Sheet-metal shops that weld cabinets, frames and stainless housings cannot find enough welders. We build welding cells for them, sold from our catalogue, and need a six-axis laser welding arm to stand in the middle of each cell. We expect to build 400 a year. It is a mid-priced product: a small shop must earn it back on short runs, yet runs it for two shifts a day.

The arm works at stations on all sides. It carries a bought wobble welding head of about 2 kg. It also feeds the head filler wire from a standard S 300 spool, and brings it the laser fibre, water, gas and signals. The fibre must never bend tighter than a 100 mm radius. Controller, laser source and chiller stand in their own cabinets, and the arm's electrical cables must unplug at its foot.

The air carries grinding dust, and the floor gets wet. A power cut must not lose the taught positions. A run into an end stop at full speed must not write off the arm.

| Target or limit | Value |
|---|---|
| Reach, foot axis to wrist centre | 1,500 mm |
| Payload at the tool flange, head included | 10 kg, centre up to 80 mm ahead of the flange and 50 mm off its axis |
| Swing about the foot | every direction, no dead sector |
| Speed, first three axes / wrist axes | at least 130 / 250°/s |
| Repeatability | ±0.1 mm |
| Mass with welding equipment | at most 160 kg |
| Foot, with its sockets | within 450 × 450 mm |
| Floor plate of the cell | four M16 on 298 × 286 mm |
| Tool flange | ISO 9409-1-40-4-M6 |
| Supply | 220 V three-phase, 3 kW |
| Protection | IP54 |

**Design reasoning**

**What the full stretch costs**

The arm held out level with 10 kg at its end decides the large drives, so I fix the links first. The shoulder sits 180 mm ahead of the foot axis. The lower arm is 565 mm long, the elbow rises 205 mm, and the forearm is 730 mm. Stretched, that gives 180 + 565 + √(205² + 730²) = 1,503 mm.

My mass estimates are 15 kg for the lower arm, 21 for the elbow, 12.5 for the forearm, 3.5 for the wrist and about 10 for the wire feeder and its supports. With the payload 1.57 m from the shoulder, the moments add up to about 58 kg m, or 570 N m.

A 4.8 N m motor through 161:1 at 80 % gives 618 N m, and the reducer is rated at 600. On these estimates J2 holds the arm without a balancer, but with only 5 % to spare, so the sum has to be redone with weighed parts. A spring balancer would allow a smaller J2 drive, but it adds mass, and J1 needs the large drive anyway to swing the load. I use the same motor and cycloidal reducer on both.

The margin also places the wire spool. On the elbow, beside the feeder, a full 15 kg spool would add 15 × 9.81 × 0.56 = 82 N m and overload J2. The spool goes on the turret and only the feeder rides on the elbow, with a 2,075 mm liner between them.

| Axis | Static need, N m | Drive, rated / peak, N m |
|---|---|---|
| J1 | none; inertia about 85 kg m² | 600 / 1,500 |
| J2 | 570 | 600 / 1,500 |
| J3 | 215 | 245 / 610 |
| J4 | 27 | 39 / 98 |
| J5 | 27 | 28 / 57 |
| J6 | 5 | 22 / 57 |

J1's peak gives 1,500 / 85 = 18 rad/s², before the rotor takes its share.

The lower arm is a closed box, about 100 mm deep at its waist, 90 mm wide, with 8 mm walls. J2's peak stresses the waist to about 20 MPa, or somewhat more with the rounded corners. Bearings inside the reducers carry J1 to J3; their moment rating has to be confirmed with the supplier. At J4 a 110 × 140 mm ball bearing shares the forearm's bending with the reducer.

**A wrist without slack**

I could put the J5 and J6 motors at the elbow and drive the wrist through nested shafts and bevel gears. But 0.03 mm of play on a bevel gear of 25 mm radius is 4 arcminutes, and 0.1 mm at the payload's 243 mm lever is only 1.4. So each wrist axis ends in a strain wave reducer. The J5 motor lies in the forearm and drives by a 1:1 belt. The 0.6 kg J6 motor sits inside the wrist body and drives directly.

J4's reducer is hollow, so the wrist leads pass through it. Its motor stands beside it and drives by a 24:36 belt.

**A full circle with end stops**

A fixed stop cannot give every direction. On a 147 mm radius, a 40 mm stop block, two 50 mm buffers and a 20 mm abutment take up about 62°. Instead, the turret's block pushes a steel dog that slides ±19° in a track inside the base. The dog meets a buffer 3° past each end of a ±180° swing.

The buffers are thin aluminium cups. J1's peak brings 1,500 / 0.147 = 10.2 kN, and J2's brings 13 kN at its 115 mm lever. I estimate that a cup folds at 25 kN over 27 mm, which takes 670 J, while a full-speed run brings up to 480 J. Both figures need a test. With the drive still pushing, J1's cup has only (25 − 10.2) × 27 = 400 J left and J2's 324 J, so both need thicker walls, to fold at 13 + 480 / 27 = 31 kN, which the abutments must bear. J3 runs against two steel bumpers with polyurethane jackets under 3 mm thick. At 216°/s the payload alone brings ½ × 10 × (0.99 × 3.77)² = 70 J, so both J3 stops must give way further. J4 to J6 have no hard stops, only the controller's limits.

**Leads through turning joints**

The J1 motor stands on the foot axis, so no cable can pass there. A hollow reducer would free the centre, but would need an offset motor and another gear or belt stage. I let nine flexible cables roll round the pedestal in a loop inside the base. They turn back on radii of 54 to 70 mm; with the curve round the pedestal that is at least 7.5 cable diameters. A nylon drum keeps the loop off the sockets.

Two trunks enter the lower arm on the J2 axis and leave it on the J3 axis. At J5, a sleeve turns with the wrist, so the J6 leads bend there and do not twist.

The process bundle stays outside, where it can be changed. It slides through a swivelling trumpet with flares of 100 mm radius and crosses a post on the elbow.

Two lithium cells in the base keep the encoder counts. Either can do so alone, so one can be changed while the other holds.

**Pieces for 400 a year**

The hollow links are sand castings: the quantity does not pay for dies, and welded boxes would still need heavy hubs welded in and trued. Castings get about 3 mm of stock on milled faces, and draft. The base is grey iron and the turret ductile iron, because 0.01° of tilt at the foot moves the wrist by 0.26 mm. The castings beyond the shoulder are A356 aluminium.

Caps, plates, feeder box and spool bracket are laser-cut steel, folded where needed. Pulleys, sleeves and flanges are turned. The loop drum is moulded in PA6, and the edges of its mouth lean 3.5° so that the mould halves can shut there.

Motors, reducers, bearings, belts, connectors, welding head and wire drive are bought. Lip seals and O-rings keep the grease in. A V-ring on the base's rim closes the 2 mm gap under the turret, and covers are bedded on liquid gasket.

**Building and servicing it**

The dog, buffers, cable drum and cable loop go into the base first. The turret, with both large reducers, is set on the pedestal and bolted from below. Motors, lower arm and elbow follow. The forearm is built on the bench with its leads, slid into the elbow and bolted from behind. The rest of the harness, the remaining covers and the welding equipment come last.

At J5, the far bearing comes out on its trunnion and the lead sleeve lifts out. With the J6 motor removed, that bares the output screws. Changing the J4 belt means unplugging the wrist leads at the elbow.

**Against the brief**

| Target | Verdict |
|---|---|
| Reach | met, 1,503 mm |
| Payload | static torque not yet shown: the estimated masses put J5 at 27 of 28 N m and J2 at 570 of 600, too close to call before the parts are weighed; the process bundle's pull comes on top and is to be tested; bearing loads to be confirmed |
| Every direction | met, ±180° |
| Speed | met by motor speed: slowest 155°/s, wrist 309°/s; at full stretch J2 lifts that fast only in bursts, as 570 × 2.7 / 0.8 = 1.9 kW from a 1.5 kW motor |
| Repeatability | to be tested |
| Mass | missed: about 176 kg, 10 % over |
| Foot | met, 374 × 393 mm with sockets |
| Cables unplug at the foot | met for motors, brakes and encoders, at two sockets; the wire drive's and the head's leads run in the process bundle to the laser unit, and the buyer has yet to say whether these need a plug at the foot too |
| Floor plate | met, four 18 mm holes for M16 on 298 × 286 mm |
| Tool flange | met; the 80 mm flange is stepped to the standard's 50 mm over its last 8 mm; the J6 output screws' bores reach in to 54 / 2 − 7.5 / 2 = 23.25 mm from the axis, so they notch the step 1.75 mm deep at six places and leave about three quarters of its rim |
| 220 V, 3 kW | voltage met; motor ratings add up to 4.7 kW, so the controller must cap the drives' total draw at 3 kW, and the draw in a real cycle is to be tested |
| IP54 | arm to be tested; missed at the feeder box: it has no vents, but gaps of 0.5 to 1 mm round its door and the latch's slot in its floor are open; a seat for a door seal and a cover for the slot have to be worked out, and the wire drive's heat tested in the closed box |
| Fibre radius | 100 mm in the trumpet; free loops to be tested |
| Positions kept | provided for; to be tested |
| End-stop run | missed at J1 to J3 until the stops change, then to be tested; J4 to J6 have no hard stops |
| Two shifts a day | open: the life of reducers, belts and rolling cables has to be worked out for a real welding cycle |
| Mid price | not costed |

The excess mass is the price of the iron base and turret, which I chose for stiffness. The turret must go to A356; whether that saves 16 kg, stays stiff enough and bears the 31 kN at the end stops has to be worked out. A folded J1 buffer can only be renewed with the turret off, and the turret's bolts are reached from under the base. That needs a bolted-down stand, so that nobody reaches under a hanging arm. With the equipment on, the feeder and post meet the turret beyond about +115° of J3, or +100° with the lower arm leaned back 50°, and the head meets the forearm beyond about 98° of J5, so the controller must bar those poses. J3's + stop therefore comes at 92°, where a second lug on the elbow meets its bumper; the first lug alone would not meet it before 184°. With the lower arm leaned back 50°, that leaves 8°, or 14 mm at the bumper, for the further give that this stop still needs; at 60° it leaves only about 3°, or 5 mm. Leaned back beyond about 65°, the feeder meets the foot or the floor before J3 meets this stop, so there only the controller keeps it clear. The second lug's root is drawn sharp and must get the first one's 3 mm radius before it is cast. The cell also has to hang up the slack of the wire liner and the process bundle.

**Open points**

The model below still lacks:

- holding up its release: buffer cups, J3 stops, turret, feeder box
- due before the first arm is built: the stand, for bolting on the turret

design.py (build123d, millimetres) builds the pieces and their assembly, and ends with product, the parts list, where each made piece names the folder of its shop programs. Its other words: bodies: what moves as one, the first standing still; joins: how the copies of a body hold; joints: a tree, each at 0 in the pose drawn; after: joints that move first; holds_by: the pair that keeps a setting, or hand, or load; stops: copies that meet at the end of a range; couples: gears, screws, belts and cables; followers: pushed along until they touch; cables: drawn only; order: each copy with the way it comes from, and how far; show: about six seconds of the product at work; stands: false if it is held, hung or bolted down; mounted: what a wall, door or bench holds; slack: loose by nature, but captive; pushed: stays until it is moved on; yearly: how many are made in a year; spec: the ratings, loads, sizes and flows of such a product; drives: what moves each axis; tools: tool points with their payload; unit: two parts of one bought reducer or screw; tolerances: datums, sizes and fits that matter, by piece. Part 1 of 6:

FILE: design.py
"""Six-axis laser welding arm: 1500 mm reach, 10 kg payload, with head, wire feeder and process bundle."""

import math
from functools import cache
from typing import NamedTuple

from build123d import *


PITCH = {3: 0.5, 4: 0.7, 5: 0.8, 6: 1, 8: 1.25, 10: 1.5, 12: 1.75}
CLEARANCE = {3: 3.4, 4: 4.5, 5: 5.5, 6: 6.6, 8: 9, 10: 11, 12: 13.5, 16: 18}
HEAD = {3: 5.5, 4: 7, 5: 8.5, 6: 10, 8: 13, 10: 16, 12: 18}
STOCK, DRAFT, LEAD, FIT = 3, 1.5, 0.8, 0.04  # on cast faces; degrees; lead-in chamfer; play of a spigot
EDGE_BREAK = 0.3  # on cut edges that a hand meets
PRESS, LIGHT_PRESS, SLIP = 0.03, 0.012, 0.02  # the inner rings of J4 (and the head's diamond pin) and of J5; their outer rings slide, as the reducers set the axial place
SMALL_BLEND, BLEND, WIDE_BLEND = 4, 8, 12  # where cast bodies meet
DOWEL_L = {2.5: 6, 5: 10, 6: 16, 8: 20, 10: 24}
CARRIER_PLAY, CARRIER_ZONE = 0.15, 0.08  # a carrier's dowels slip into their link; the zone that their holes in it lie in
WRIST_PLAY, WRIST_ZONE = 0.05, 0.02  # the same at the outputs of J5 and J6
DIAMOND = 0.8, 0.3, 0.1  # a diamond pin's width across its relief, its lands and the undercut below its head, in diameters
ZERO_W, ZERO_DEPTH, ZERO_PIN = 4, 3, 6  # an axis is mastered where a gauge blade enters both of its slots, or a gauge pin both of its holes


# Kinds of machined feature. way: the side that the tool comes from; level: the face's coordinate on that axis;
# places and centres: the two other coordinates, in the order x, y, z.
class Holes(NamedTuple):
    way: str
    level: float
    places: list
    d: float
    depth: float
    tap: int = 0
    thread: float = 0
    sink: tuple = ()
    reamed: bool = False


class Seat(NamedTuple):
    way: str
    level: float
    centre: tuple
    d: float
    depth: float
    lead: float = LEAD


class Flat(NamedTuple):
    way: str
    level: float
    centre: tuple
    size: tuple
    height: float = 2 * STOCK
    corner: float = 0
    turn: float = 0


def tapped(way, level, places, m, thread, through=False, fine=0):
    pitch = fine or PITCH[m]
    return Holes(way, level, places, m - pitch, thread + (0 if through else 3 * pitch), m, thread)


def grease_port(way, level, place, thread, through=False):
    """M8 x 1, for a DIN 906 taper plug."""
    return tapped(way, level, [place], 8, thread, through, 1)


def clear(way, level, places, m, depth, sink=()):
    return Holes(way, level, places, CLEARANCE[m], depth, sink=sink)


def dowelled(way, level, places, d, play=0):
    """Reamed for half of a dowel's length."""
    return Holes(way, level, places, d + play, DOWEL_L[d] / 2 + LEAD, reamed=True)


def zero_slot(way, face, centre, size, depth=ZERO_DEPTH):
    return Flat(way, face - depth if way[0] == "+" else face + depth, centre, size, depth + 1, ZERO_W / 2)


def polar(r, angle, centre=(0, 0)):
    return centre[0] + r * math.cos(math.radians(angle)), centre[1] + r * math.sin(math.radians(angle))


def ring(d, count, start=0, centre=(0, 0)):
    return [polar(d / 2, start + k * 360 / count, centre) for k in range(count)]


def grid(w, h, centre=(0, 0)):
    return [(centre[0] + i * w / 2, centre[1] + j * h / 2) for i, j in ((1, 1), (-1, 1), (-1, -1), (1, -1))]


def slanted(along, across, angle, origin=(0, 0)):
    """A place along and across a line that leaves origin at angle."""
    return polar(across, angle + 90, polar(along, angle, origin))


def paired(d, centre=(0, 0)):
    """A carrier's six bolts: a pair between each two cranks."""
    return [polar(d / 2, a + b, centre) for a in (90, 210, 330) for b in (-15, 15)]


# ---------------------------------------------------------------- Axes
SHOULDER = (-180, 360)
LOWER_ARM, ELBOW_RISE, FOREARM, HAND = 565, 205, 730, 163
J2_POSE, J3_POSE, J5_POSE = 17.5, 2.5, -73
J2_RANGE = (-145, 90)
HEAD_OFFSET, HEAD_TILT = 440, 60
J3_AXIS, J4_AXIS, J5_AXIS = (0, LOWER_ARM), (0, ELBOW_RISE), (-FOREARM, 0)


# ---------------------------------------------------------------- Motors and reducers
class Motor(NamedTuple):
    square: float
    corner: float
    flange: float
    spigot: float
    spigot_h: float
    circle: float
    bolt: int
    shaft: float
    shaft_l: float
    key: float
    body: float
    stator: float
    brake: float
    cap: float
    length: float
    plug: float


class Cycloidal(NamedTuple):
    flange: float
    flange_t: float
    pilot: float
    back: float
    front: float
    circle: float
    bolt: int
    carrier: float
    out: float
    out_circle: float
    out_bolt: int
    crank_r: float
    pinion: float
    socket: float
    motor_gap: float
    dowel: int
    dowel_circle: float
    motor: Motor


class Connector(NamedTuple):
    flange: tuple
    pitch: tuple
    cut: tuple
    at: tuple


# Servo flanges 130, 80, 60 and 40; stator, brake and length are measured back from the flange face.
MAIN_MOTOR = Motor(130, 168, 14, 110, 5, 145, 8, 22, 55, 6, 130, 143, 180, 72, 226, 152)
J3_MOTOR = Motor(80, 104, 10, 70, 3, 90, 6, 19, 35, 6, 98, 88, 125, 72, 150, 106)
J4_MOTOR = Motor(60, 80, 7, 50, 3, 70, 5, 14, 30, 5, 76, 60, 92, 56, 114, 33)
J5_MOTOR = J4_MOTOR._replace(stator=48, brake=80, length=100, plug=64)
J6_MOTOR = Motor(40, 54, 5.5, 30, 2.5, 46, 4, 8, 25, 3, 50, 46, 74, 37, 92, 92)
MAIN_GEAR = Cycloidal(183, 22, 150, 22, 40, 168, 8, 132, 48, 100, 12, 33, 13.2, 34, 50, 10, 76, MAIN_MOTOR)
J3_GEAR = Cycloidal(133, 16, 106, 16, 31, 121, 6, 94, 38, 72, 10, 24, 13.7, 29, 35, 8, 50, J3_MOTOR)
CASE_BOLTS, RING_PINS, CARRIER_PILOT, THROW, CRANKS = 12, 40, 3, 1, (30, 150, 270)
CASE_DOWEL = 15  # degrees from a bolt; a diamond pin clocks each case, and three dowels keep each carrier from slipping on its bolts
FINS, FIN_GAP, FIN_BAND = 40, (5, 4), 14  # of the J1 and J2 motors: depth and width of a gap, plain length behind them
LIP_SEAL = (4, 6)  # height and width of its section
CORD, O_GROOVE = 2, (2.8, 1.5)  # O-rings; width and depth of their grooves
SEAL_WASHER = {10: (18, 1.6), 12: (24, 3)}  # outside and thickness; they keep the grease in at the carrier bolts
POWER_PLUG, ENCODER_PLUG, SMALL_PLUG = (24, 30), (18, 24), (12, 22, 24)
# Hollow strain wave unit, size 25, along x of the forearm
J4_OUT_X, J4_CASE_X, J4_INPUT_X = -195, -150, -126
J4_FLANGE, J4_FLANGE_T, J4_SPIGOT, J4_CASE, J4_INPUT, J4_BORE = 109.8, 10, 80, 88, 38, 29
J4_OUT_BOLTS, J4_CASE_BOLTS, J4_INPUT_BOLTS = ring(100, 12, 15), ring(74, 8, 22.5), ring(33.5, 6)
J4_BEARING = (110, 140, 16)  # 6822-2RS
# The input shaft takes the belt's pull in two sealed 6808 bearings, one in the case and one in the output
J4_INPUT_BEARING, J4_REAR_X, J4_FRONT_X = (40, 52, 7), J4_CASE_X - 9, J4_OUT_X + J4_FLANGE_T + 1
J4_SHAFT_SHOULDER, J4_SEAT_SHOULDER, J4_BEARING_HUB = 43, 49, 57
# Flat strain wave unit, size 20, for J5 and J6
FLAT_FLANGE, FLAT_FLANGE_T, FLAT_CASE, FLAT_CASE_L, FLAT_HUB, FLAT_OUT = 84, 6, 70, 26, 62, 31
FLAT_BOLTS, FLAT_INNER, FLAT_OUTER, FLAT_PINS, FLAT_PIN = ring(77, 8, 22.5), ring(26, 6), ring(54, 6), ring(54, 2, 90), 5
INNER_SCREW, OUTER_SCREW, FLAT_THREAD = 5, 4, 9  # the wrist is screwed to the output's inner circle, the tool flange to its outer one
FLAT_BORE, WAVE_CAP, END_THREAD = 15, 2, 8  # the J6 wave generator is screwed to the end of the motor's shaft through this bore
# J5's input shaft takes the belt's pull in two sealed ball bearings, a 6802 in the case and a 697 in the output: bore, outside, width; their levels
INPUT_BEARING, PILOT_BEARING, INPUT_BEARING_Z, PILOT_BEARING_Z = (15, 24, 5), (7, 17, 5), 1, 15.5
INPUT_HUB, INPUT_HUB_Z, PILOT_END_Z = 29, INPUT_BEARING_Z + INPUT_BEARING[2], PILOT_BEARING_Z + PILOT_BEARING[2]
# HTD 5M belts, 9 wide
BELT_PITCH, BELT_W, BELT_T, PITCH_DROP, GROOVE_W, GROOVE_DEPTH = 5, 9, 1.7, 0.57, 3.2, 2.1
SMALL_TEETH, LARGE_TEETH, PULLEY_FACE, PULLEY_RIM, RIM_RISE = 24, 36, 12, 2, 1.7
J4_PULLEY_L, J4_HUB, J4_PULLEY_X, J4_WEB, J4_CUP = 62, 50, -148, 6, 41
J4_BELT_SPAN, J5_BELT_SPAN = 114.6, 210  # belts of 380 and 540
TUBE_D, TUBE_BORE, TUBE_SEAT, TUBE_COLLAR, TUBE_L, COLLAR_T = 27, 24, 30, 34, 116, 3
# A flanged bush keeps the wrist leads off the J4 pulley. It is smaller than the root of the pulley's grooves, so that the belt slides on over it
GUARD_D, GUARD_T, GUARD_BORE, GUARD_SPIGOT, GUARD_PRESS = 48, 3, 20, 12, 0.1
WRIST_LEAD, LEAD_PITCH, LEAD_BEND = 5, 5.2, 18  # four leads lie two by two
LEAD_CLAMP, LEAD_CLAMP_PITCH, LEAD_BLOCK, LEAD_Z = (84, 12, 4), 72, (20, 14), 7  # ears, their screws, block, middle of its bores

# ---------------------------------------------------------------- Buffers at both ends of J1 and J2
# An aluminium cup with a polyurethane pad on its nose stands against a milled abutment; its screw only keeps it there.
# J1: the drive's peak is 10.2 kN at the buffer; full speed, reach and payload bring 480 J with the rotor, for 19 mm or 7.5 degrees with the drive off, but 32 mm with it still pushing, more than the cup's 27.
# J2: 13 kN; 400 J with the rotor and the arm's weight, for 16 mm or 8 degrees with the drive off, but 33 mm with it still pushing.
BUFFER_D, BUFFER_WALL, BUFFER_L, BUFFER_NOSE, BUFFER_PAD, BUFFER_SCREW_Z = 20, 2, 47, 4, 3, 7
BUFFER_ROOM, BUFFER_CORNER, ABUTMENT = 27, 4, 20  # width that its folds need, corner of its pocket, metal behind it


def buffer_pockets(way, bed, top, seats, sides, length, runout):
    """seats: the middle of each abutment, and the angle at which its buffer stands out from it. Each pocket runs out at its open side."""
    return [Flat(way, bed, slanted(length / 2, -side * runout / 2, angle, seat), (length, BUFFER_ROOM + runout), top - bed, BUFFER_CORNER, angle)
            for side, (seat, angle) in zip(sides, seats)]


def buffer_screws(seats):
    return [polar(BUFFER_SCREW_Z, angle, seat) for seat, angle in seats]


# ---------------------------------------------------------------- Base
# Rows of a lofted body: level, from, to, near side, far side, fullness (0 an ellipse, 1 nearly square), crown.
BASE_ROWS = [(z, -a, a, -b, b, f, 0) for z, a, b, f in (
    (-3, 187.2, 176.2, 0.93), (12, 186.8, 175.8, 0.93), (19, 186, 175.5, 0.82), (28, 184.5, 175.2, 0.62), (42, 182, 174.7, 0.4),
    (62, 178.5, 174, 0.2), (90, 174.5, 173, 0.06), (125, 171.8, 171.8, 0), (177, 170.6, 170.6, 0))]
BASE_H, PEDESTAL_H, DECK_Z, J1_SEAT_Z = 174, 140, 176, 185
FLOOR_T = 20  # the floor leads the tilting moment from the pedestal to the anchors
BASE_ROOM = [(80, FLOOR_T, 8), (160.5, FLOOR_T, 8), (164, 180), (0, 180), (0, 143), (71, 143)]
BASE_HOLLOW = [(0, -4), (67, -4), (64, 118, 3), (0, 118)]
PANEL_Y, PANEL_PAD, PANEL_Z = 184, 176, 90
BASE_SOLE = Flat("-Z", 0, (0, 0), (380, 390))
BASE_RIM = Flat("+Z", BASE_H, (0, 0), (350, 390))
PEDESTAL_TOP = Seat("+Z", PEDESTAL_H + STOCK, (0, 0), 150, STOCK, 0)
PEDESTAL_SEAT = Seat("+Z", PEDESTAL_H, (0, 0), MAIN_GEAR.carrier, CARRIER_PILOT)
PEDESTAL_BOLTS = clear("-Z", 118, paired(MAIN_GEAR.out_circle), 12, 19, (SEAL_WASHER[12][0] + 1, 3))
PEDESTAL_DOWELS = dowelled("+Z", PEDESTAL_H - CARRIER_PILOT, ring(MAIN_GEAR.dowel_circle, 3, 90), MAIN_GEAR.dowel, CARRIER_PLAY)
PEDESTAL_DRAIN = grease_port("+Z", PEDESTAL_H - CARRIER_PILOT, (0, 0), 19, True)
GREASE_WAY, NIPPLE_AT, NIPPLE_HOLE = Holes("+Y", 76, [(0, 100)], 12, 14), (-20, 61), 8.4  # J1 is greased from the connector plate
ANCHOR_PLACES = grid(298, 286)
ANCHOR_SPOTS = [Seat("+Z", 84, place, 32, 60, 0) for place in ANCHOR_PLACES]
ANCHOR_HOLES = clear("+Z", 24, ANCHOR_PLACES, 16, 24)
# Nine continuous-flex cables roll round the pedestal in three layers of three, between a clamp on the floor and one under the turret.
# The layers turn back on radii of 70, 62 and 54; with the curve round the pedestal that is 7.5 diameters or more
LOOP_LAYERS, LOOP_GAP = ((7.5, 8), (6.5, 16), (6, 24)), 0.3  # diameter, and height over a clamp's foot; between neighbours
LOOP_R, LOOP_ANGLE, CLAMP_ANGLES = 112, -138, (-26, -32)  # radius of the middle cables; where they turn back; the floor's clamp and the turret's
LOOP_MID = (FLOOR_T + DECK_Z) / 2
LOOP_HUMP = [(48, 114, 38), (32, 125, 0), (15, 110, -48), (6.5, 82, -69), (-2, 53, -47)]  # angle, level and climb of the slack behind the sockets
CLAMP, CLAMP_EAR, CLAMP_SCREWS = (28, 24, 30), (10, 4), [(130.5, -6), (130.5, 6)]
CLAMP_PLACES = [[slanted(*place, angle) for place in CLAMP_SCREWS] for angle in CLAMP_ANGLES]
CLAMP_HOLES = tapped("+Z", FLOOR_T, CLAMP_PLACES[0], 5, FLOOR_T, True)
# A nylon drum guides the loop: a track under the lower run, a wall round the bend, and a ramped shelf that carries the upper run past the sockets
DRUM_R, DRUM_WALL, DRUM_T, DRUM_TOP, DRUM_MOUTH = (88.5, 127), 2.5, 2.8, 154, (-37, 95)
DRUM_DRAFT, MOUTH_DRAFT = 0.6, 3.5  # the mould's halves shut on each other along the edges of the mouth
LOOP_SHELF_R, LOOP_SHELF_Z, LOOP_SHELF_ENDS, LOOP_RAMP = 96, 144, (-18, 78), (12, 25)
DRUM_HOLES = tapped("+Z", FLOOR_T, [polar(94.5, a) for a in (-45, -150, 105)], 5, FLOOR_T, True)
V_RING = (320, 335, 6)  # its groove in the turret's sole: inside, outside, depth; the lip runs on the base's rim
# A block under the turret pushes a dog along a greased track inside the base; three degrees past each end of J1 the dog meets a buffer
STOP_R, TRACK_AT, TRACK_W, TRACK_Z, TRACK_TOP = 147, -90, 20, 138, 160
STOP_BLOCK, STOP_BLOCK_H, STOP_BLOCK_KEY, STOP_BLOCK_PITCH, STOP_BLOCK_PLAY = (40, 18), 19, 6, 22, 0.1  # it is let into the turret's sole
DOG_LEAD, DOG_H, DOG_PLAY = 16, 37, 0.3  # degrees from the block's middle to the dog's; play at each wall and under the lip
DOG_FOOT_H, DOG_FOOT_ARC, DOG_TRAVEL = 8, 15, DOG_LEAD + 3  # its foot runs under a lip of the outer wall, and goes in at a buffer's pocket
POCKET_ANGLE, POCKET_L, UNDERCUT_R = DOG_TRAVEL + DOG_LEAD, 56, STOP_R + BUFFER_ROOM / 2
TRACK_RADII, TRACK_ENDS = (STOP_R - TRACK_W / 2, STOP_R + TRACK_W / 2), (TRACK_AT - POCKET_ANGLE, TRACK_AT + POCKET_ANGLE)
LEDGE, LEDGE_ARC = [(132, 126, 3), (166, 126), (166, TRACK_TOP), (132, TRACK_TOP, 2)], 110
J1_BUFFERS = [(slanted(STOP_R, side * (BUFFER_L + BUFFER_PAD - STOP_BLOCK[0] / 2), TRACK_AT + side * POCKET_ANGLE), TRACK_AT + side * (POCKET_ANGLE - 90)) for side in (1, -1)]
J1_POCKETS = buffer_pockets("+Z", TRACK_Z, TRACK_TOP + STOCK, J1_BUFFERS, (1, -1), POCKET_L, 10)
J1_BUFFER_HOLES = tapped("+Z", TRACK_Z, buffer_screws(J1_BUFFERS), 4, TRACK_Z - LEDGE[0][1], True)
J1_ZERO = zero_slot("+Z", BASE_H, (0, PANEL_Y - 2), (ZERO_W, 20))  # under the turret's tab at J1 = -90
PANEL, PANEL_T, EARTH_AT = (164, 160), 4, (52, -5)
PANEL_FACE = Flat("+Y", PANEL_Y, (0, BASE_H / 2), (PANEL_PAD + 4, BASE_H + 12), 8)
PANEL_WINDOW = Flat("+Y", 144, (0, PANEL_Z + 5), (126, 130), 50, 11)
PANEL_SCREWS = tapped("+Y", PANEL_Y, [(x, PANEL_Z + z) for x in (-74, 74) for z in (-73, 0, 73)], 5, 11)
POWER_SOCKET = Connector((140, 43), (130, 32), (108, 36), (0, -38))  # Han 24B bulkhead housing
SIGNAL_SOCKET = Connector((93, 43), (83, 32), (66, 36), (0, 24))  # Han 10B bulkhead housing
SOCKETS = POWER_SOCKET, SIGNAL_SOCKET
LEVER_W, LEVER_L, LEVER_Z = 57, 34, 14  # width over a housing's locking levers, their length and the height of their pivots
SOCKET_PLACES = [place for socket in SOCKETS for place in grid(*socket.pitch, socket.at)]
SCREW_RELIEFS = Holes("+Y", PANEL_Y, [(-x, PANEL_Z + z) for x, z in SOCKET_PLACES if abs(x) > PANEL_WINDOW.size[0] / 2 - 3], 7, 4)
MODULE_W, MODULES, SIGNAL_PINS = 14.6, [(4, 1, 3)] * 3 + [(2.5, 2, 3)] * 2 + [(1.6, 2, 6)], (1.6, 7, 6)  # pins: diameter, columns, rows
SOCKET_BACK = 22
# The two encoder cells lie in a box that is cast into the back of the base, under a sunk lid of its own
BOARD, BOARD_T, BOARD_PITCH, BOARD_Z, BOARD_SPACER = (86, 44), 1.6, (78, 36), 101, (3.2, 6, 4)
BATTERY_AT, BATTERY_LID, BATTERY_LID_X, GASKET_T, GASKET_SQUEEZE = (0, 98), (72, 112), 165, 1.5, 0.25
BATTERY_BOSS, BATTERY_BOSS_TOP = ((36, 88), (149, 0), 6), 160
BATTERY_RECESS = Flat("+X", BATTERY_LID_X, BATTERY_AT, (BATTERY_LID[0] + 2, BATTERY_LID[1] + 2), 19, 8.5)
BATTERY_BOX = Flat("+X", 140, BATTERY_AT, (50, 98), 25, 8.5)
BATTERY_LID_HOLES = tapped("+X", BATTERY_LID_X, grid(61, 70, BATTERY_AT), 4, 10)
BOARD_HOLES = tapped("+X", BATTERY_BOX.level, grid(*BOARD_PITCH[::-1], (0, BOARD_Z)), 3, 9, True)
BATTERY_WAY = Holes("+X", BATTERY_BOX.level, [(0, 54)], 8, 11)

# ---------------------------------------------------------------- Turret
J1_MOTOR_Z, J2_SEAT_Y, BARREL_END_Y, ARM_Y = J1_SEAT_Z + MAIN_GEAR.motor_gap, 40, 82, 85
J2_MOTOR_Y = J2_SEAT_Y - MAIN_GEAR.motor_gap
DECK = [(0, 173), (170, 173), (170, 188, 4), (100, 194, 12), (99, 232, 4), (0, 232)]
BARREL = [(0, -100), (97, -100, 2.5), (101, 0), (99.3, 85), (0, 85)]
SUPPORT_ROWS = [(184, -163, 10, -136, 124, 0.02, -70), (196, -171, -15, -120, 104, 0.2, -88), (212, -185, -45, -106, 88, 0.4, -112),
                (235, -205, -72, -98, 78, 0.55, -138), (270, -238, -82, -95, 76, 0.68, -160), (300, -256, -88, -94, 75, 0.72, -172),
                (330, -262, -96, -93, 74, 0.72, -179)]
SUPPORT_ROOM = [(168, -150, -50, -84, 70, 0.3, -95), (196, -157, -55, -88, 72, 0.35, -100), (214, -174, -65, -88, 70, 0.45, -115),
                (238, -196, -81, -86, 67, 0.55, -138), (275, -228, -92, -84, 65, 0.66, -160)]
RIB = [(-128, 182), (144, 182), (102, 271, 30), (-10, 328, 400), (-76, 381, 150), (-112, 428), (-128, 400)]
RIB_Y, RIB_T = 69, 11
# Where the lower arm's stop boss passes, the far rib is set in as a web
FAR_RIB = [*RIB[:3], (-10, 328, 30), (-62, 262, 20), (-128, 262)]
FAR_WEB, FAR_WEB_Y = [(-128, 226), (-76, 226), (-76, 381, 20), *RIB[-2:]], 46
ZERO_TAB = [(-195, 178.5, 2), (-160, 178.5), (-160, 188), (-195, 186.5, 2)]
EYE_Z, EYE_BOSS = 462, 32
J1_CORED = [(0, 170), (90, 170), (90, 182), (72, 182), (72, 205), (52, 205), (52, 241), (0, 241)]
J2_CORED = [(0, -101), (90, -101), (87.6, -13), (54, -13), (52, 0), (52.6, 20), (71.4, 20), (72, 43), (89, 43), (90.2, 86), (0, 86)]
TURRET_SOLE = Flat("-Z", DECK_Z, (0, 0), (350, 350))
J1_SEATS = [Seat("-Z", DECK_Z, (0, 0), 186, J1_SEAT_Z - DECK_Z), Seat("-Z", J1_SEAT_Z, (0, 0), MAIN_GEAR.pilot, 23),
            Seat("-Z", J1_SEAT_Z + 23, (0, 0), MAIN_MOTOR.spigot, 28, 0)]
J1_CASE_HOLES = tapped("-Z", J1_SEAT_Z, ring(MAIN_GEAR.circle, CASE_BOLTS), 8, 16)
J1_CASE_DOWEL = dowelled("-Z", J1_SEAT_Z, [polar(MAIN_GEAR.circle / 2, -CASE_DOWEL)], MAIN_GEAR.bolt)
UPPER_CLAMP_HOLES = tapped("-Z", DECK_Z, CLAMP_PLACES[1], 5, 9.5)
TAB_ZERO = zero_slot("-Z", ZERO_TAB[0][1], (-186, 0), (26, ZERO_W))
J1_MOTOR_FACE = Flat("+Z", J1_MOTOR_Z, (0, 0), (134, 134), 5, 24)
J1_MOTOR_HOLES = tapped("+Z", J1_MOTOR_Z, ring(MAIN_MOTOR.circle, 4, 45), 8, 16)
BARREL_FACE = Seat("+Y", BARREL_END_Y + STOCK, SHOULDER, 206, STOCK, 0)
J2_SEATS = [Seat("+Y", BARREL_END_Y, SHOULDER, 186, BARREL_END_Y - J2_SEAT_Y), Seat("+Y", J2_SEAT_Y, SHOULDER, MAIN_GEAR.pilot, 23),
            Seat("+Y", J2_SEAT_Y - 23, SHOULDER, MAIN_MOTOR.spigot, 31, 0)]
J2_CASE_HOLES = tapped("+Y", J2_SEAT_Y, ring(MAIN_GEAR.circle, CASE_BOLTS, 0, SHOULDER), 8, 16)
J2_CASE_DOWEL = dowelled("+Y", J2_SEAT_Y, [polar(MAIN_GEAR.circle / 2, -CASE_DOWEL, SHOULDER)], MAIN_GEAR.bolt)
STOP_BLOCK_SEAT = Flat("-Z", DECK_Z + STOP_BLOCK_KEY, (0, STOP_R), STOP_BLOCK, STOP_BLOCK_KEY, 3.5)
STOP_BLOCK_FACE = Flat("+Z", 188, (0, STOP_R), (44, 22), 6, 10.5)
STOP_BLOCK_BOLTS = clear("+Z", STOP_BLOCK_FACE.level, ring(STOP_BLOCK_PITCH, 2, 0, (0, STOP_R)), 8, STOP_BLOCK_FACE.level - STOP_BLOCK_SEAT.level)
# The oval boss on the lower arm reaches over the barrel, and meets a buffer two degrees past each end of J2.
STOP_BOSS_AT, STOP_BOSS, STOP_BOSS_TILT, J2_OVERRUN = (8, 116), (68, 24), -12, 2
J2_CRUSHED = 12 - J2_RANGE[0]  # the support is milled clear of the boss as far as this
STOP_BOSS_Y, J2_BUFFER_Y, J2_BED, J2_PAD_Y = 62, 60, 16, 40  # the boss's face; the bed that a buffer lies on, its length, and the root of its pad


def j2_buffer(limit, side):
    """The abutment that one round end of the boss runs at; side is 1 as the arm leans back."""
    x, z = polar(side * (STOP_BOSS[0] - STOP_BOSS[1]) / 2, STOP_BOSS_TILT, STOP_BOSS_AT)
    angle = math.degrees(math.atan2(z, x)) - limit - side * J2_OVERRUN
    return slanted(math.hypot(x, z), -side * (STOP_BOSS[1] / 2 + BUFFER_PAD + BUFFER_L), angle, SHOULDER), angle + side * 90


J2_BUFFERS = [j2_buffer(limit, side) for limit, side in zip(J2_RANGE, (-1, 1))]
J2_POCKETS = buffer_pockets("+Y", J2_BUFFER_Y, ARM_Y, J2_BUFFERS, (-1, 1), BUFFER_L, 5)
J2_RELIEF = Flat("+Y", J2_BUFFER_Y, slanted(*STOP_BOSS_AT, J2_CRUSHED, SHOULDER), [size + 4 for size in STOP_BOSS], ARM_Y - J2_BUFFER_Y, 13, J2_CRUSHED + STOP_BOSS_TILT)
J2_BUFFER_HOLES = tapped("+Y", J2_BUFFER_Y, buffer_screws(J2_BUFFERS), 4, 12.5)
MARK_PIN_AT, ZERO_LUG_Y, ZERO_LUG_T = (-2, 120), 45, 14  # from J2; the lug's hole and the boss's are in line at J2 = 0
ZERO_LUG_AT = (SHOULDER[0] + MARK_PIN_AT[0], SHOULDER[1] + MARK_PIN_AT[1])
ZERO_LUG = [(ZERO_LUG_AT[0] + x, ZERO_LUG_AT[1] + z, *r) for x, z, *r in ((-13, -27), (13, -27), (8.5, 8, 8), (-8.5, 8, 8))]
J2_ZERO = Holes("+Y", ZERO_LUG_Y + ZERO_LUG_T, [ZERO_LUG_AT], ZERO_PIN, ZERO_LUG_T, reamed=True)
J2_CLOCK = 15
J2_MOTOR_FACE = Seat("-Y", J2_MOTOR_Y - STOCK, SHOULDER, 171, STOCK, 0)
J2_MOTOR_HOLES = tapped("-Y", J2_MOTOR_Y, ring(MAIN_MOTOR.circle, 4, 45 + J2_CLOCK, SHOULDER), 8, 16)
EYE_FACE = Flat("+Z", EYE_Z, (SHOULDER[0], 0), (44, 44))
EYE_HOLE = tapped("+Z", EYE_Z, [(SHOULDER[0], 0)], 12, 23)
FOOT_Z = 188
FOOT_FACE = Flat("+Z", FOOT_Z, (75, -150), (230, 52), 14, 10)
FOOT_HOLES = tapped("+Z", FOOT_Z, [(-15, -140), (25, -140), (65, -140)], 8, FOOT_Z - DECK_Z, True)
JUNCTION_AT, JUNCTION, JUNCTION_ROOM, GLAND_AT = (131, 0), (52, 64, 88), 26, (138, 256)
JUNCTION_FACE = Flat("+Z", FOOT_Z, (145, 0), (84, 104), 10, 10)
HARNESS_HOLE = Flat("-Z", FOOT_Z + 8, JUNCTION_AT, (46, 52), FOOT_Z + 8 - DECK_Z, 14)
JUNCTION_HOLES = tapped("+Z", FOOT_Z, [(JUNCTION_AT[0], y) for y in (-41, 41)], 5, FOOT_Z - DECK_Z, True)
SADDLE_AT, SADDLE_Y = (27, 283), -81
SADDLE_FACE = Flat("-Y", SADDLE_Y, SADDLE_AT, (60, 24))
SADDLE_HOLES = tapped("-Y", SADDLE_Y, [(SADDLE_AT[0] + x, SADDLE_AT[1]) for x in (-18, 18)], 5, 12, True)
J1_FILL = grease_port("-Y", -97, (0, 219), 13)._replace(depth=44, sink=(14, 0))
J2_FILL = grease_port("+Z", 452, (SHOULDER[0] + 26, 4), 13)._replace(depth=47, sink=(14, 0))

# ---------------------------------------------------------------- Lower arm, from J2 along z
ARM_W, ARM_WALL, ARM_PARTING, CAP_Y, CAP_T = 90, 8, 130, 178, 3
ARM = [(87, -88, 86), (87, 380, 3000), (73, 638, 71), (-73, 638, 71), (-73, 532, 60), (-36, 482, 130), (-8, 340, 700),
       (-31, 125, 190), (-88, 36, 85), (-88, -88, 86)]
ARM_HUBS = [((0, 0), MAIN_GEAR, 128, 148, 104), (J3_AXIS, J3_GEAR, 94, 118, 100)]  # centre, reducer, opening, cap, floor
BUMPERS, BUMPER = [(-17, 468), (59, 484)], (24, 23, 11)  # diameter, height, height under the screw head
STOP_BOSS_BACK = ((76, 66), (10, 99), 16)
STOP_BOSS_FACE = Flat("-Y", STOP_BOSS_Y, STOP_BOSS_AT, (76, 40))
ARM_SEATS = [Seat("-Y", ARM_Y, c, gear.carrier, CARRIER_PILOT) for c, gear, *_ in ARM_HUBS]
ARM_CAP_FACES = [Seat("+Y", CAP_Y + STOCK, c, cap + 6, STOCK, 0) for c, _, _, cap, _ in ARM_HUBS]
ARM_BOLTS = [clear("+Y", floor + 2, paired(gear.out_circle, c), gear.out_bolt, floor - ARM_Y - 1, (SEAL_WASHER[gear.out_bolt][0] + 1, 2))
             for c, gear, _, _, floor in ARM_HUBS]
ARM_DRAINS = [grease_port("-Y", ARM_Y + CARRIER_PILOT, c, floor - ARM_Y - 1, True) for c, *_, floor in ARM_HUBS]
ARM_CAP_HOLES = [tapped("+Y", CAP_Y, ring((opening + cap) / 2, 4, 45, c), 4, 8) for c, _, opening, cap, _ in ARM_HUBS]
BUMPER_HOLES = tapped("-Y", ARM_Y + 2, BUMPERS, 12, 22)
BUMPER_SPOTS = [Seat("-Y", ARM_Y, place, BUMPER[0] + 1, 2, 0) for place in BUMPERS]
ARM_DOWELS = [dowelled("-Y", ARM_Y + CARRIER_PILOT, ring(gear.dowel_circle, 3, 90, c), gear.dowel, CARRIER_PLAY) for c, gear, *_ in ARM_HUBS]
MARK_HOLE = Holes("-Y", STOP_BOSS_Y, [MARK_PIN_AT], ZERO_PIN, 8, reamed=True)
ARM_ZERO = zero_slot("-Y", ARM_Y, (69, LOWER_ARM), (18, ZERO_W))  # faces the elbow's slot at J3 = 0
ARM_EARTH = tapped("+Y", ARM_HUBS[0][4] + 2, [(0, -24)], 4, 11)._replace(sink=(10, 2))
GROMMET_HOLE, ARM_TRUNKS = 36, ((15, -7), (13, 8))  # power and signal: diameter, and place in the grommets that grip them

# ---------------------------------------------------------------- Elbow, from J3; the forearm points to -x
NECK = [(-188, 165), (-188, 52, 110), (-82, -50, 200), (-15, -68, 30), (62, -38, 30), (82, 28, 55), (127, 62, 26), (127, 98, 13),
        (-76, 97, 16), (-80, 165)]
NECK_W, NECK_EDGE = 52, 11
NECK_ROOM = [(-178, 107, 8), (-176, 62, 60), (-96, -22, 8), (-74, 34, 50), (-52, 62, 6), (-56, 84, 6), (-86, 84, 8), (-90, 107, 6)]
ELBOW_BARREL = [(0, -62), (72.5, -62, 3), (75, 0), (73.3, 85), (0, 85)]
J3_SEAT_Y = 50
J3_MOTOR_Y = J3_SEAT_Y - J3_GEAR.motor_gap
J3_CORED = [(0, -63), (65, -63), (62, 12, 3), (32, 12), (32, 36), (50, 36), (50, 53), (64, 53), (65, 86), (0, 86)]
HOUSING_FRONT, HOUSING_BACK = -243, -64
HOUSING_ROWS = [(x, ELBOW_RISE - h, ELBOW_RISE + h, -w, w, f, ELBOW_RISE) for x, h, w, f in (
    (-246, 81, 80, 0), (-236, 86, 81, 0.04), (-220, 90, 81, 0.12), (-165, 93, 81, 0.28), (-110, 91, 80, 0.32), (-82, 84, 79, 0.3), (-61, 77, 77, 0.26))]
FRONT_ROOM = [(x, ELBOW_RISE - h, ELBOW_RISE + h, -w, w, f, ELBOW_RISE) for x, h, w, f in (
    (-221, 72, 70, 0), (-205, 80, 71, 0.14), (-180, 80, 71, 0.22), (-156, 76, 70, 0.22))]
BACK_ROOM = [(x, ELBOW_RISE - h, ELBOW_RISE + t, -w, w, f, ELBOW_RISE) for x, h, t, w, f in (
    (-137, 80, 72, 70, 0.26), (-112, 79, 74, 70, 0.3), (-94, 70, 69, 67, 0.26), (-78, 64, 64, 64, 0.2), (-58, 64, 64, 64, 0.2))]
J4_MOTOR_X, J4_MOTOR_DROP = -107, 6
J4_MOTOR_AT = (-math.sqrt(J4_BELT_SPAN ** 2 - J4_MOTOR_DROP ** 2), ELBOW_RISE - J4_MOTOR_DROP)
BELT_CASE, BELT_CASE_Y, BELT_ROOM_X = [(-114, 156), (-57, 156), (-57, 242), (-114, 242)], -155, -99
LUG_ANGLES, LUG_R, LUG_Y = (137, 169), 108, 80  # this lug and the next meet the bumpers four degrees past the ends of J3
PLUS_LUG = [polar(60, 45), (*polar(LUG_R + 4, 45), 5), (40, 91, 5), polar(60, 80)]  # stops J3 before the feeder meets the turret, with the lower arm leaned back by up to about 65 degrees; its root still needs a radius of 3
OUTLET_AT, INLET_AT, OUTLET_D, OUTLET_Y = (-99, 57), (-135, 78), 66, 53
SHELF_Z, PEDESTAL_X, POST_X, POST_Z = 94, 73, -133, 300
ELBOW_FACE = Seat("+Y", BARREL_END_Y + STOCK, (0, 0), 154, STOCK, 0)
J3_SEATS = [Seat("+Y", BARREL_END_Y, (0, 0), 136, BARREL_END_Y - J3_SEAT_Y), Seat("+Y", J3_SEAT_Y, (0, 0), J3_GEAR.pilot, 17),
            Seat("+Y", J3_SEAT_Y - 17, (0, 0), J3_MOTOR.spigot, 22, 0)]
J3_CASE_HOLES = tapped("+Y", J3_SEAT_Y, ring(J3_GEAR.circle, CASE_BOLTS, 15), 6, 16)
J3_CASE_DOWEL = dowelled("+Y", J3_SEAT_Y, [polar(J3_GEAR.circle / 2, 15 - CASE_DOWEL)], J3_GEAR.bolt)
J3_ZERO = zero_slot("+Y", BARREL_END_Y, (71, 0), (16, ZERO_W))
J4_PAD, J4_PAD_Y, J4_PAD_Z = (12, 18), -84, -14  # a pad on each side of the seam at J4
J4_ZERO = zero_slot("-Y", J4_PAD_Y, (HOUSING_FRONT + 4, ELBOW_RISE + J4_PAD_Z), (18, ZERO_W))
J3_MOTOR_FACE = Seat("-Y", J3_MOTOR_Y - STOCK, (0, 0), 108, STOCK, 0)
J3_MOTOR_HOLES = tapped("-Y", J3_MOTOR_Y, ring(J3_MOTOR.circle, 4, 45), 6, 12)
PORTS = [("-Y", -OUTLET_Y, OUTLET_AT), ("+Y", OUTLET_Y, INLET_AT)]
PORT_FACES = [Seat(way, y * (1 + STOCK / OUTLET_Y), c, OUTLET_D + 4, STOCK, 0) for way, y, c in PORTS]
PORT_BORE, PORT_CIRCLE = 42, 54
PORT_HOLES = [tapped(way, y, ring(PORT_CIRCLE, 4, 0, c), 4, 9) for way, y, c in PORTS]
HOUSING_FACES = [Flat("-X", HOUSING_FRONT, J4_AXIS, (180, 180)), Flat("+X", HOUSING_BACK, (-38, ELBOW_RISE), (250, 170), 9)]
J4_SEATS = [Seat("-X", HOUSING_FRONT, J4_AXIS, J4_BEARING[1] + SLIP, 17), Seat("-X", J4_CASE_X - 6, J4_AXIS, J4_CASE, 6),
            Seat("-X", J4_CASE_X, J4_AXIS, 62, 14, 0)]
J4_CASE_HOLES = clear("+X", -137, [(y, ELBOW_RISE + z) for y, z in J4_CASE_BOLTS], 5, 13, (10, 3))
J4_MOTOR_FACE = Flat("-Y", -82, (J4_MOTOR_X - 10, J4_MOTOR_AT[1]), (20, 100), 80)
J4_MOTOR_SEAT = Seat("+X", BELT_ROOM_X, J4_MOTOR_AT, J4_MOTOR.spigot + 2, 9, 0)  # the motor slides 0.75 each way on its M4 screws to set the belt
J4_MOTOR_HOLES = tapped("+X", BELT_ROOM_X, ring(J4_MOTOR.circle, 4, 45, J4_MOTOR_AT), 4, 8, True)
BELT_COVER_T, LID_D, LID_BORE, LID_CIRCLE = 4, 74, 48, 61
BELT_COVER_HOLES = tapped("+X", HOUSING_BACK, [*(polar(75, a, J4_AXIS) for a in (45, 125, 235, 315)),
                                               *((-125, J4_MOTOR_AT[1] + z) for z in (-34, 34))], 4, 9)
BELT_COVER = [(76, 129, 60), (76, 281, 60), (-42, 281, 45), (-71, 238, 8), (-154, 238, 13), (-154, 160, 13), (-68, 160, 8), (-40, 129, 40)]
LID_HOLES = ring(LID_CIRCLE, 4, 45, J4_AXIS)
COVER_CLAMP_Z = ELBOW_RISE - 2 * LEAD_BEND
COVER_CLAMP_PLACES = [(side * LEAD_CLAMP_PITCH / 2, COVER_CLAMP_Z) for side in (-1, 1)]
SHELF_FACE = Flat("+Z", SHELF_Z, (50, 0), (170, 120))
SHELF_HOLES = tapped("+Z", SHELF_Z, grid(84, 72, (PEDESTAL_X, 0)), 8, 17)
J3_FILL = grease_port("+Z", SHELF_Z, (0, 24), 13)._replace(depth=61)
POST_FOOT = (56, 68)
POST_FACE = Flat("+Z", POST_Z, (POST_X, 0), (70, 84))
POST_HOLES = tapped("+Z", POST_Z, [(POST_X, y) for y in (-25, 25)], 6, 13)

# ---------------------------------------------------------------- Forearm, from the J4 axis above J3
FOREARM_ROWS = [(x, z0, z1, -w, w, f, crown) for x, z0, z1, w, f, crown in (
    (-730, -55, 55, 87, 0.85, 0), (-680, -50, 57, 87, 0.85, 3), (-600, -43, 63, 87, 0.85, 10), (-520, -39, 71, 87, 0.85, 16),
    (-455, -42, 78, 87, 0.85, 18), (-378, -50, 83, 87, 0.85, 17), (-325, -56, 81, 87, 0.82, 16), (-300, -58, 75, 85, 0.74, 20),
    (-282, -59, 70, 76, 0.52, 26), (-266, -61, 68, 63, 0.26, 22), (-254, -63, 67, 59, 0.12, 12))]
FOREARM_ROOM = [(x, z0, z1, -w, w, f, (z0 + z1) / 2) for x, z0, z1, w, f in (
    (-645, -39, 51, 40, 0.8), (-520, -31, 63, 40, 0.8), (-378, -42, 75, 40, 0.8), (-305, -49, 67, 42, 0.6), (-262, -42, 42, 38, 0.1), (-245, -35, 35, 35, 0))]
FOREARM_FLANGE = [(0, -192), (58, -192), (58, -238), (80, -242), (80, -250, 2), (68, -257), (50, -260), (0, -260)]
SIDE_Y, WEB_Y, CHEEK_Y, THROAT_X = 62, 48, 36, -653
SIDE_POCKET = [(-678, -37, 12), (-520, -25, 600), (-312, -43, 14), (-312, 64, 14), (-385, 70, 250), (-520, 57, 900), (-678, 44, 12)]
COVER_ROOM = [(-773, -43, 41), (-690, -41, 200), (-520, -26, 600), (-312, -43, 14), (-312, 64, 14), (-385, 70, 250), (-520, 57, 900),
              (-690, 44, 300), (-773, 43, 41)]
COVER_Y, COVER_WALL = 87, 4.5
CREASE, CREASE_FALL = [(-795, -2), (-650, 9), (-552, 17), (-505, 9), (-469, -9), (-427, -38), (-405, -60)], 0.1
COVER_RIBS, COVER_RIB_W = [((-433, 48), (-365, -27)), ((-402, 42), (-334, -27)), ((-367, 33), (-311, -29))], 9
COVER_PLACES = [(-762, 35), (-762, -35), (-578, 57), (-578, -34), (-422, -37), (-421, 73), (-284, 44), (-302, -46)]
COVER_SEAT_Y, COVER_NOTCH, NOTCH_RUN, COVER_BOSS = 70, 8.6, 16, 10.6
J5_MOTOR_RISE, J5_PLATE_T = 14, 5
J5_MOTOR_AT = (-FOREARM + math.sqrt(J5_BELT_SPAN ** 2 - J5_MOTOR_RISE ** 2), J5_MOTOR_RISE)
J5_PLATE, J5_PLATE_AT, J5_SLOT = (124, 68), (J5_MOTOR_AT[0] + 6, J5_MOTOR_RISE), 10
J5_WINDOW, FAR_WINDOW = ((84, 64), J5_PLATE_AT), ((280, 62), (-480, 14))
SIDES = ("-Y", -1), ("+Y", 1)
SIDE_FACES = [Flat(way, side * SIDE_Y, (-527, 14), (532, 150)) for way, side in SIDES]
COVER_HOLES = [tapped(way, side * SIDE_Y, COVER_PLACES, 4, 10) for way, side in SIDES]
J5_SEATS = [Seat("-Y", -SIDE_Y, J5_AXIS, FLAT_FLANGE + 0.6, FLAT_FLANGE_T, 0), Seat("-Y", FLAT_FLANGE_T - SIDE_Y, J5_AXIS, FLAT_CASE, 21, 0.5)]
J5_CASE_HOLES = tapped("-Y", FLAT_FLANGE_T - SIDE_Y, [(x - FOREARM, z) for x, z in FLAT_BOLTS], 3, 8)
J5_LEDGE = Flat("-Y", -WEB_Y + 2, J5_PLATE_AT, (J5_PLATE[0] + 8, J5_PLATE[1] + 4), 22, 7)
J5_PLATE_HOLES = tapped("-Y", J5_LEDGE.level, grid(106, 40, J5_PLATE_AT), 5, 12, True)
TRUNNION_Y, TRUNNION_FLANGE, TRUNNION_T, TRUNNION_PILOT, TRUNNION_BORE = 52, 62, 5, 40, 18

TRUNNION_SEATS = [Seat("+Y", SIDE_Y, J5_AXIS, TRUNNION_FLANGE + 2, SIDE_Y - TRUNNION_Y, 0), Seat("+Y", TRUNNION_Y, J5_AXIS, TRUNNION_PILOT, 17)]
TRUNNION_HOLES = tapped("+Y", TRUNNION_Y, ring(52, 4, 45, J5_AXIS), 4, 9)
BOSS_FACE = Flat("+X", J4_OUT_X, (0, 0), (124, 124))
BOSS_STEPS = [(J4_BEARING[0] + PRESS, HOUSING_FRONT), (118, HOUSING_FRONT - 2)]
BOSS_SEAT = Seat("+X", J4_OUT_X, (0, 0), J4_SPIGOT, 4)
BOSS_HOLES = tapped("+X", J4_OUT_X, J4_OUT_BOLTS, 4, 12)
FOREARM_ZERO = zero_slot("-Y", J4_PAD_Y, (HOUSING_FRONT - 7, J4_PAD_Z), (18, ZERO_W))
J5_ZERO_R = 48  # the far cheek's hole and the wrist's are in line at J5 = 0
J5_ZERO = Holes("+Y", SIDE_Y, [(-FOREARM - J5_ZERO_R, 0)], ZERO_PIN, SIDE_Y - CHEEK_Y, reamed=True)
WEB_CLAMP_AT, WEB_TIE_AT = (-430, FAR_WINDOW[1][1]), (-636, 6)  # the wrist leads twist up to the clamp, and the J6 leads swing from the tie
WEB_CLAMP_HOLES = tapped("+Y", WEB_Y, [(WEB_CLAMP_AT[0], WEB_CLAMP_AT[1] + side * LEAD_CLAMP_PITCH / 2) for side in (-1, 1)], 4, 10, True)
WEB_TIE_HOLES = tapped("+Y", WEB_Y, [(WEB_TIE_AT[0], WEB_TIE_AT[1] + x - SADDLE_AT[0]) for x, _ in SADDLE_HOLES.places], 5, 10, True)

# ---------------------------------------------------------------- Wrist, from J5; the flange points to -x
WRIST_FACE_X, WRIST_Y, RING_D, RING_L, RING_SPIGOT, RING_ROOM, RING_WEB = -86, 34, 92, 27, 64, 58, 7
WRIST_ROWS = [(x, z0, z1, -w, w, f, 0) for x, z0, z1, w, f in (
    (0, -47, 47, 34, 0.8), (-25, -54, 46, 34, 0.75), (-48, -51, 45.5, 34, 0.6), (-68, -47.5, 45.5, 35, 0.3), (-79, -46.5, 46, 44, 0.03), (-89, -46, 46, 46, 0))]
WRIST_ROOM = [(x, -h, h, -22, 23, f, 0) for x, h, f in ((0, 38, 0.8), (-40, 38, 0.8), (-62, 32, 0.8), (-76, 23, 0.8), (-92, 23, 0.8))]
WRIST_BEARING = (25, 37, 7)  # 6805-2RS
J5_OUT_Y = FLAT_OUT - SIDE_Y
WRIST_FACE = Flat("-X", WRIST_FACE_X, (0, 0), (100, 100))
WRIST_MOUTH = Seat("-X", WRIST_FACE_X, (0, 0), RING_SPIGOT, 4, 0.5)
WRIST_HOLES = tapped("-X", WRIST_FACE_X, FLAT_BOLTS, 3, 10)
WRIST_HUB_SEAT = Seat("-Y", -WRIST_Y, (0, 0), FLAT_HUB, WRIST_Y + J5_OUT_Y, 0.5)
# The lead sleeve turns with the wrist, so that the J6 leads bend and do not twist. A dowel clocks it, and a wave washer under the bearing presses
# its flange onto a shoulder. The bearing comes out on the trunnion; the sleeve then lifts out and bares the J5 output screws
SLEEVE_D, SLEEVE_BORE, SLEEVE_Y, SLEEVE_SLOT = 17, 13, (23, 26, 78), (11, 13)
SLEEVE_SPRING, SLEEVE_BOSS, SLEEVE_BOSS_Y, SLEEVE_CORE = (31, 36.6, 1), 46, 20, 20  # bore, outside and fitted height; the boss behind the shoulder, and its cored hole
WRIST_FAR_SEAT = Seat("+Y", WRIST_Y, (0, 0), WRIST_BEARING[1] + SLIP, WRIST_Y - SLEEVE_Y[0], 0.5)
WRIST_SCREW_WAYS = Holes("+Y", SLEEVE_Y[0], FLAT_INNER, HEAD[INNER_SCREW] + 1, 49.5)
SLEEVE_DOWEL = dowelled("+Y", SLEEVE_Y[0], [polar(15.5, 30)], 2.5)
WRIST_BOLTS = clear("-Y", J5_OUT_Y, FLAT_INNER, INNER_SCREW, 4.5)
WRIST_DOWELS = dowelled("-Y", J5_OUT_Y, FLAT_PINS, FLAT_PIN, WRIST_PLAY)  # they keep the wrist from slipping on the J5 output screws
WRIST_ZERO = Holes("+Y", WRIST_Y, [(-J5_ZERO_R, 0)], ZERO_PIN, 7, reamed=True)
J6_CASE_X = WRIST_FACE_X - RING_L + FLAT_FLANGE_T
# Tool flange: screw holes, recess, pin hole and stepped face of ISO 9409-1-40-4-M6
FLANGE_D, FLANGE_NECK, FLANGE_L, FLANGE_T, FLANGE_RECESS, FLANGE_CIRCLE, DOWEL = 80, 68, 28, 16, 25, 40, 6
FLANGE_STEP, FLANGE_STEP_H = 50, 8  # the bores of the J6 output screws notch the step
FLANGE_BOLTS, DOWEL_AT = ring(FLANGE_CIRCLE, 4, 45), polar(FLANGE_CIRCLE / 2, 90)
TOOL_PIN = 24, 17  # length, and what stands out of the flange; that end is a diamond, relieved toward the spigot
FLANGE_SCREWS = clear("+Z", FLANGE_L, FLAT_OUTER, OUTER_SCREW, FLANGE_L - 3, (7.5, 15))
FLANGE_HOLES = tapped("+Z", FLANGE_L, FLANGE_BOLTS, 6, 15)
FLANGE_DOWEL = Holes("+Z", FLANGE_L, [DOWEL_AT], DOWEL, 8, reamed=True)
FLANGE_PINS = dowelled("-Z", 3, FLAT_PINS, FLAT_PIN, WRIST_PLAY)  # they keep the flange from slipping on the J6 output screws
FLANGE_ZERO = zero_slot("+Z", FLANGE_L, (-FLANGE_D / 2 - 1, 0), (8, ZERO_W), FLANGE_T + 0.5)
ADAPTER_D, ADAPTER_T, ADAPTER_SPIGOT_H = 68, 12, 5
ADAPTER_HOLES = clear("+Z", ADAPTER_T, FLANGE_BOLTS, 6, ADAPTER_T)
ADAPTER_SPARES = clear("+Z", ADAPTER_T, ring(60, 8, 22.5), 4, ADAPTER_T)
ADAPTER_DOWEL = Holes("+Z", ADAPTER_T, [DOWEL_AT], DOWEL, ADAPTER_T, reamed=True)
BRACKET_W, BRACKET_T, BRACKET_TAIL, BRACKET_RADII = 56, 15, -26, (25, 20)
BRACKET_X, MOUNT_X, MOUNT_END = -HAND - ADAPTER_T, 44, 141
MOUNT_PLACES = grid(36, 35, (0, 170))
MOUNT_PINS, MOUNT_PIN = [(0, 150), (0, 190)], (5, 20, 8)  # a dowel and a diamond pin locate the head: diameter, length, depth in the head

# ---------------------------------------------------------------- Laser head, z up its axis
HEAD_BLOCKS = [((-89, 13), 40, (110, 197)), ((-78, -35), 36, (197, 222)), ((13, MOUNT_X), 30, (138, 205)), ((-60, -12), 22, (94, 110)), ((8, 27), 24, (205, 232))]
FIBRE_X, NOZZLE_X, WATER_PORTS = -9, -50, [(-31, 150), (-10, 146)]
# The head's modules screw together on fine threads: diameter, x, level of the shoulder, level of the tip
COLLIMATOR_THREAD, LOCK_THREAD, SCANNER_THREAD, NOZZLE_THREAD = (26, FIBRE_X, 197, 187), (26, FIBRE_X, 330, 340), (20, -55, 222, 212), (14, NOZZLE_X, 94, 104)
GAS_THREAD, WATER_THREAD, CAP_THREAD, PLUG_THREAD = (10, 0, 2, 14), (8, 0, 0, -7), (12, -38, 280, 270), (18, FIBRE_X, 347, 341)
PASSAGE, GAS_INLET, GAS_CROSS_Z, WATER_CROSS_Y = 5, (-24, -28, 197), 178, -16
NOZZLE_GAS_Z, TRAILING_BORE = 120, 2.5  # the shielding gas leaves through the nozzle; a fifth of it trails the weld from the side pipe
COOLING_BOSS, COOLING_PORTS, COOLING_TILT, BARB_L = ((-9, 7), (211, 252), -20), [(0, 243), (0, 220)], 38, 16
HEAD_SCREWS, HEAD_SEAMS, SEAM_W = [(7, -40, 177), (6, -40, 130), (-6, -40, 192), (33, -30, 183), (33, -30, 148)], (-85, 26), 0.8
DRAWER_SCREWS = Holes("-X", HEAD_BLOCKS[0][0][0], grid(68, 54, (0, 163)), 3, END_THREAD)  # the far pair
COLLIMATOR = [(0, 197), (15, 197), (15, 262), (18, 265), (18, 313), (15, 316), (15, 330), (0, 330)]
FIBRE_LOCK = [(0, 330), (17, 330), (17, 347), (0, 347)]
FIBRE_PLUG = [(0, 347), (12, 347), (12, 366), (9, 370), (9, 398), (0, 398)]
QBH_PORTS, QBH_PORT_R, QBH_PORT_Z, QBH_PORT_TILT, QBH_PORT_L = (-10, 46), 14, 362, 30, 11  # flow and return of the plug's cooling water
QBH_JACKET = (7.5, 2.8, 352.5)  # radius of its ring, of its section, and its level
SCANNER = [(-77, 222, 3), (-29, 222), (-29, 280), (-50, 280, 4), (-58, 252, 6), (-68, 248), (-73, 266), (-76, 265)]
SCANNER_CAP, SCANNER_LID_Z, SCANNER_JACK = ((-65, -29), 17, (280, 319)), 313, (-59, 312)
NOZZLE = [(2.5, 94), (9, 94), (9, 40), (7, 36), (7, 0), (6, -6), (6, -24), (3.5, -39), (2.5, -39)]
WIRE_GUIDE = [(-66, 60), (-64, 24), (-63, -10), (-57, -37)]
GAS_IN_HEAD = Pos(-19, 0, 90) * Rot(0, -12, 0)
GAS_PIPE = [(2.5, 2), (6, 2), (6, -24), (4, -24), (4, -49), (7, -49), (10, -52), (10, -84), (2.5, -84)]
GAS_NUT, GAS_COLLAR, GAS_LEVER = (8, 13, 6), (12, 15, -18, 0), [(6.5, -2), (6.5, -18), (12, -22, 1.5), (14, -18, 1.5)]
GUIDE_CLAMP, GUIDE_CLAMP_X = (19, 14, 24), (-70, -38)  # it holds the wire guide to the nozzle: diameter and levels; the ends of its screw and of its lug
GAS_TIP = [(5, -84), (10, -84), (10, -96, 4), (7, -101), (5, -101)]

# ---------------------------------------------------------------- Post, feeder and spool bracket
POST_D, POST_WALL, POST_L, PLATE_T = 25, 2, 308, 5
POST_SADDLE, SADDLE_T, SADDLE_WING, BUNDLE_D = (80, 28), 3, (14, 40), 30
PEDESTAL_TUBE, PEDESTAL_WASHER, TRAY_Z = (50, 3), (8.4, 16, 1.6), 224
PEDESTAL_FOOT, PEDESTAL_HEAD, TRAY_BOLTS = (104, 92), (122, 76), grid(102, 56, (67, 0))
TRAY_X, TRAY_W, TRAY_H, TRAY_T = (-40, 241), 142, 21, 2
TRAY_SLOTS, TRAY_SLOT_W, TRAY_SLOT_Z = [(0, 26), (44, 112), (122, 144), (148, 184), (202, 226)], 6, 11.5
TRAY_END_HOLES = [(x, TRAY_SLOT_Z) for x in (TRAY_X[0] + 7, TRAY_X[1] - 7)]
FEEDER_X, FEEDER_W, FEEDER_Z, FEEDER_T, FEEDER_BEVEL, DOOR_LIP = (-10, 248), 130, (250, 498), 1.5, 28, 20
FEEDER_FEET, FOOT_D, MOUNT_H = grid(158, 90, (114, 0)), 20, FEEDER_Z[0] - TRAY_Z - TRAY_T
BRACE_L, BRACE_PLACES = 20, [(x, TRAY_SLOT_Z) for x, y in FEEDER_FEET if y > 0]  # a screw through each side of the tray jacks against each mount, and is locked by a nut on each side
HINGE_X, HINGE, HINGE_PITCH = (54, 182), (40, 36, 11), (24, 22)
LATCH_AT, LATCH_CUT, LATCH_TRAVEL = (120, 291), (26, 36), 6
HINGE_RISE, DOOR_SWING = 6, 178
WIRE_Z, DRIVE_AT, DRIVE_BOLTS = 350, (150, 350), grid(80, 70, (150, 350))
FEEDER_EXIT, EXIT_HOLE, COUPLING_HOLE, OUTLET_HOLE, CLINCH_HOLE, BOLT_SLOT = (215, 420), 10, 12.4, 10.4, 5.4, (15, 6.4)
SPOOL_AT, SPOOL_Y, STAND_T = (135, 382), -190, 6
SPOOL_BORE, SPOOL_W, SPOOL_PIN_R = 51.5, 103, 44.5  # wire spool S 300, ISO 544
FOOT_BAR, FOOT_BAR_T = ((-30, 194), (-184, -126)), 12
SPOOL_PLATE = [(-39, 0), (195, 0), (195, 230, 52), (86, 230, 4), (86, 31, 4), (-39, 31, 3)]  # above the foot bar
GUIDE_ANGLE, GUIDE_W, GUIDE_TOP, GUIDE_TILT = 61.5, 82, (197, 573), -12
GUIDE_FLANGE, GUIDE_NECK, GUIDE_SWEEP, GUIDE_Y = (116, 112), 26, 36, SPOOL_Y + STAND_T
LOCK_AT, LINER_AT = polar(36, GUIDE_ANGLE, SPOOL_AT), (62, -250)
# The bundle slides through a trumpet that swivels after it; its flares keep the fibre's radius
BUNDLE_AT, TRUMPET_BORE, TRUMPET_L, TRUMPET_WALL, FIBRE_BEND, WELD_NUT = (223, -136, 516), 36, 80, 3, 100, (10, 17, 8)
SPLITTER_AT, SPLITTER_TILT = (-62, -130, 318), 24

# ---------------------------------------------------------------- Where the links stand
WORLD = Location()
ON_ARM = Pos(SHOULDER[0], 0, SHOULDER[1]) * Rot(0, J2_POSE, 0)
ON_ELBOW = ON_ARM * Pos(0, 0, LOWER_ARM) * Rot(0, J3_POSE, 0)
ON_FOREARM = ON_ELBOW * Pos(0, 0, ELBOW_RISE)
ON_WRIST = ON_FOREARM * Pos(-FOREARM, 0, 0) * Rot(0, J5_POSE, 0)
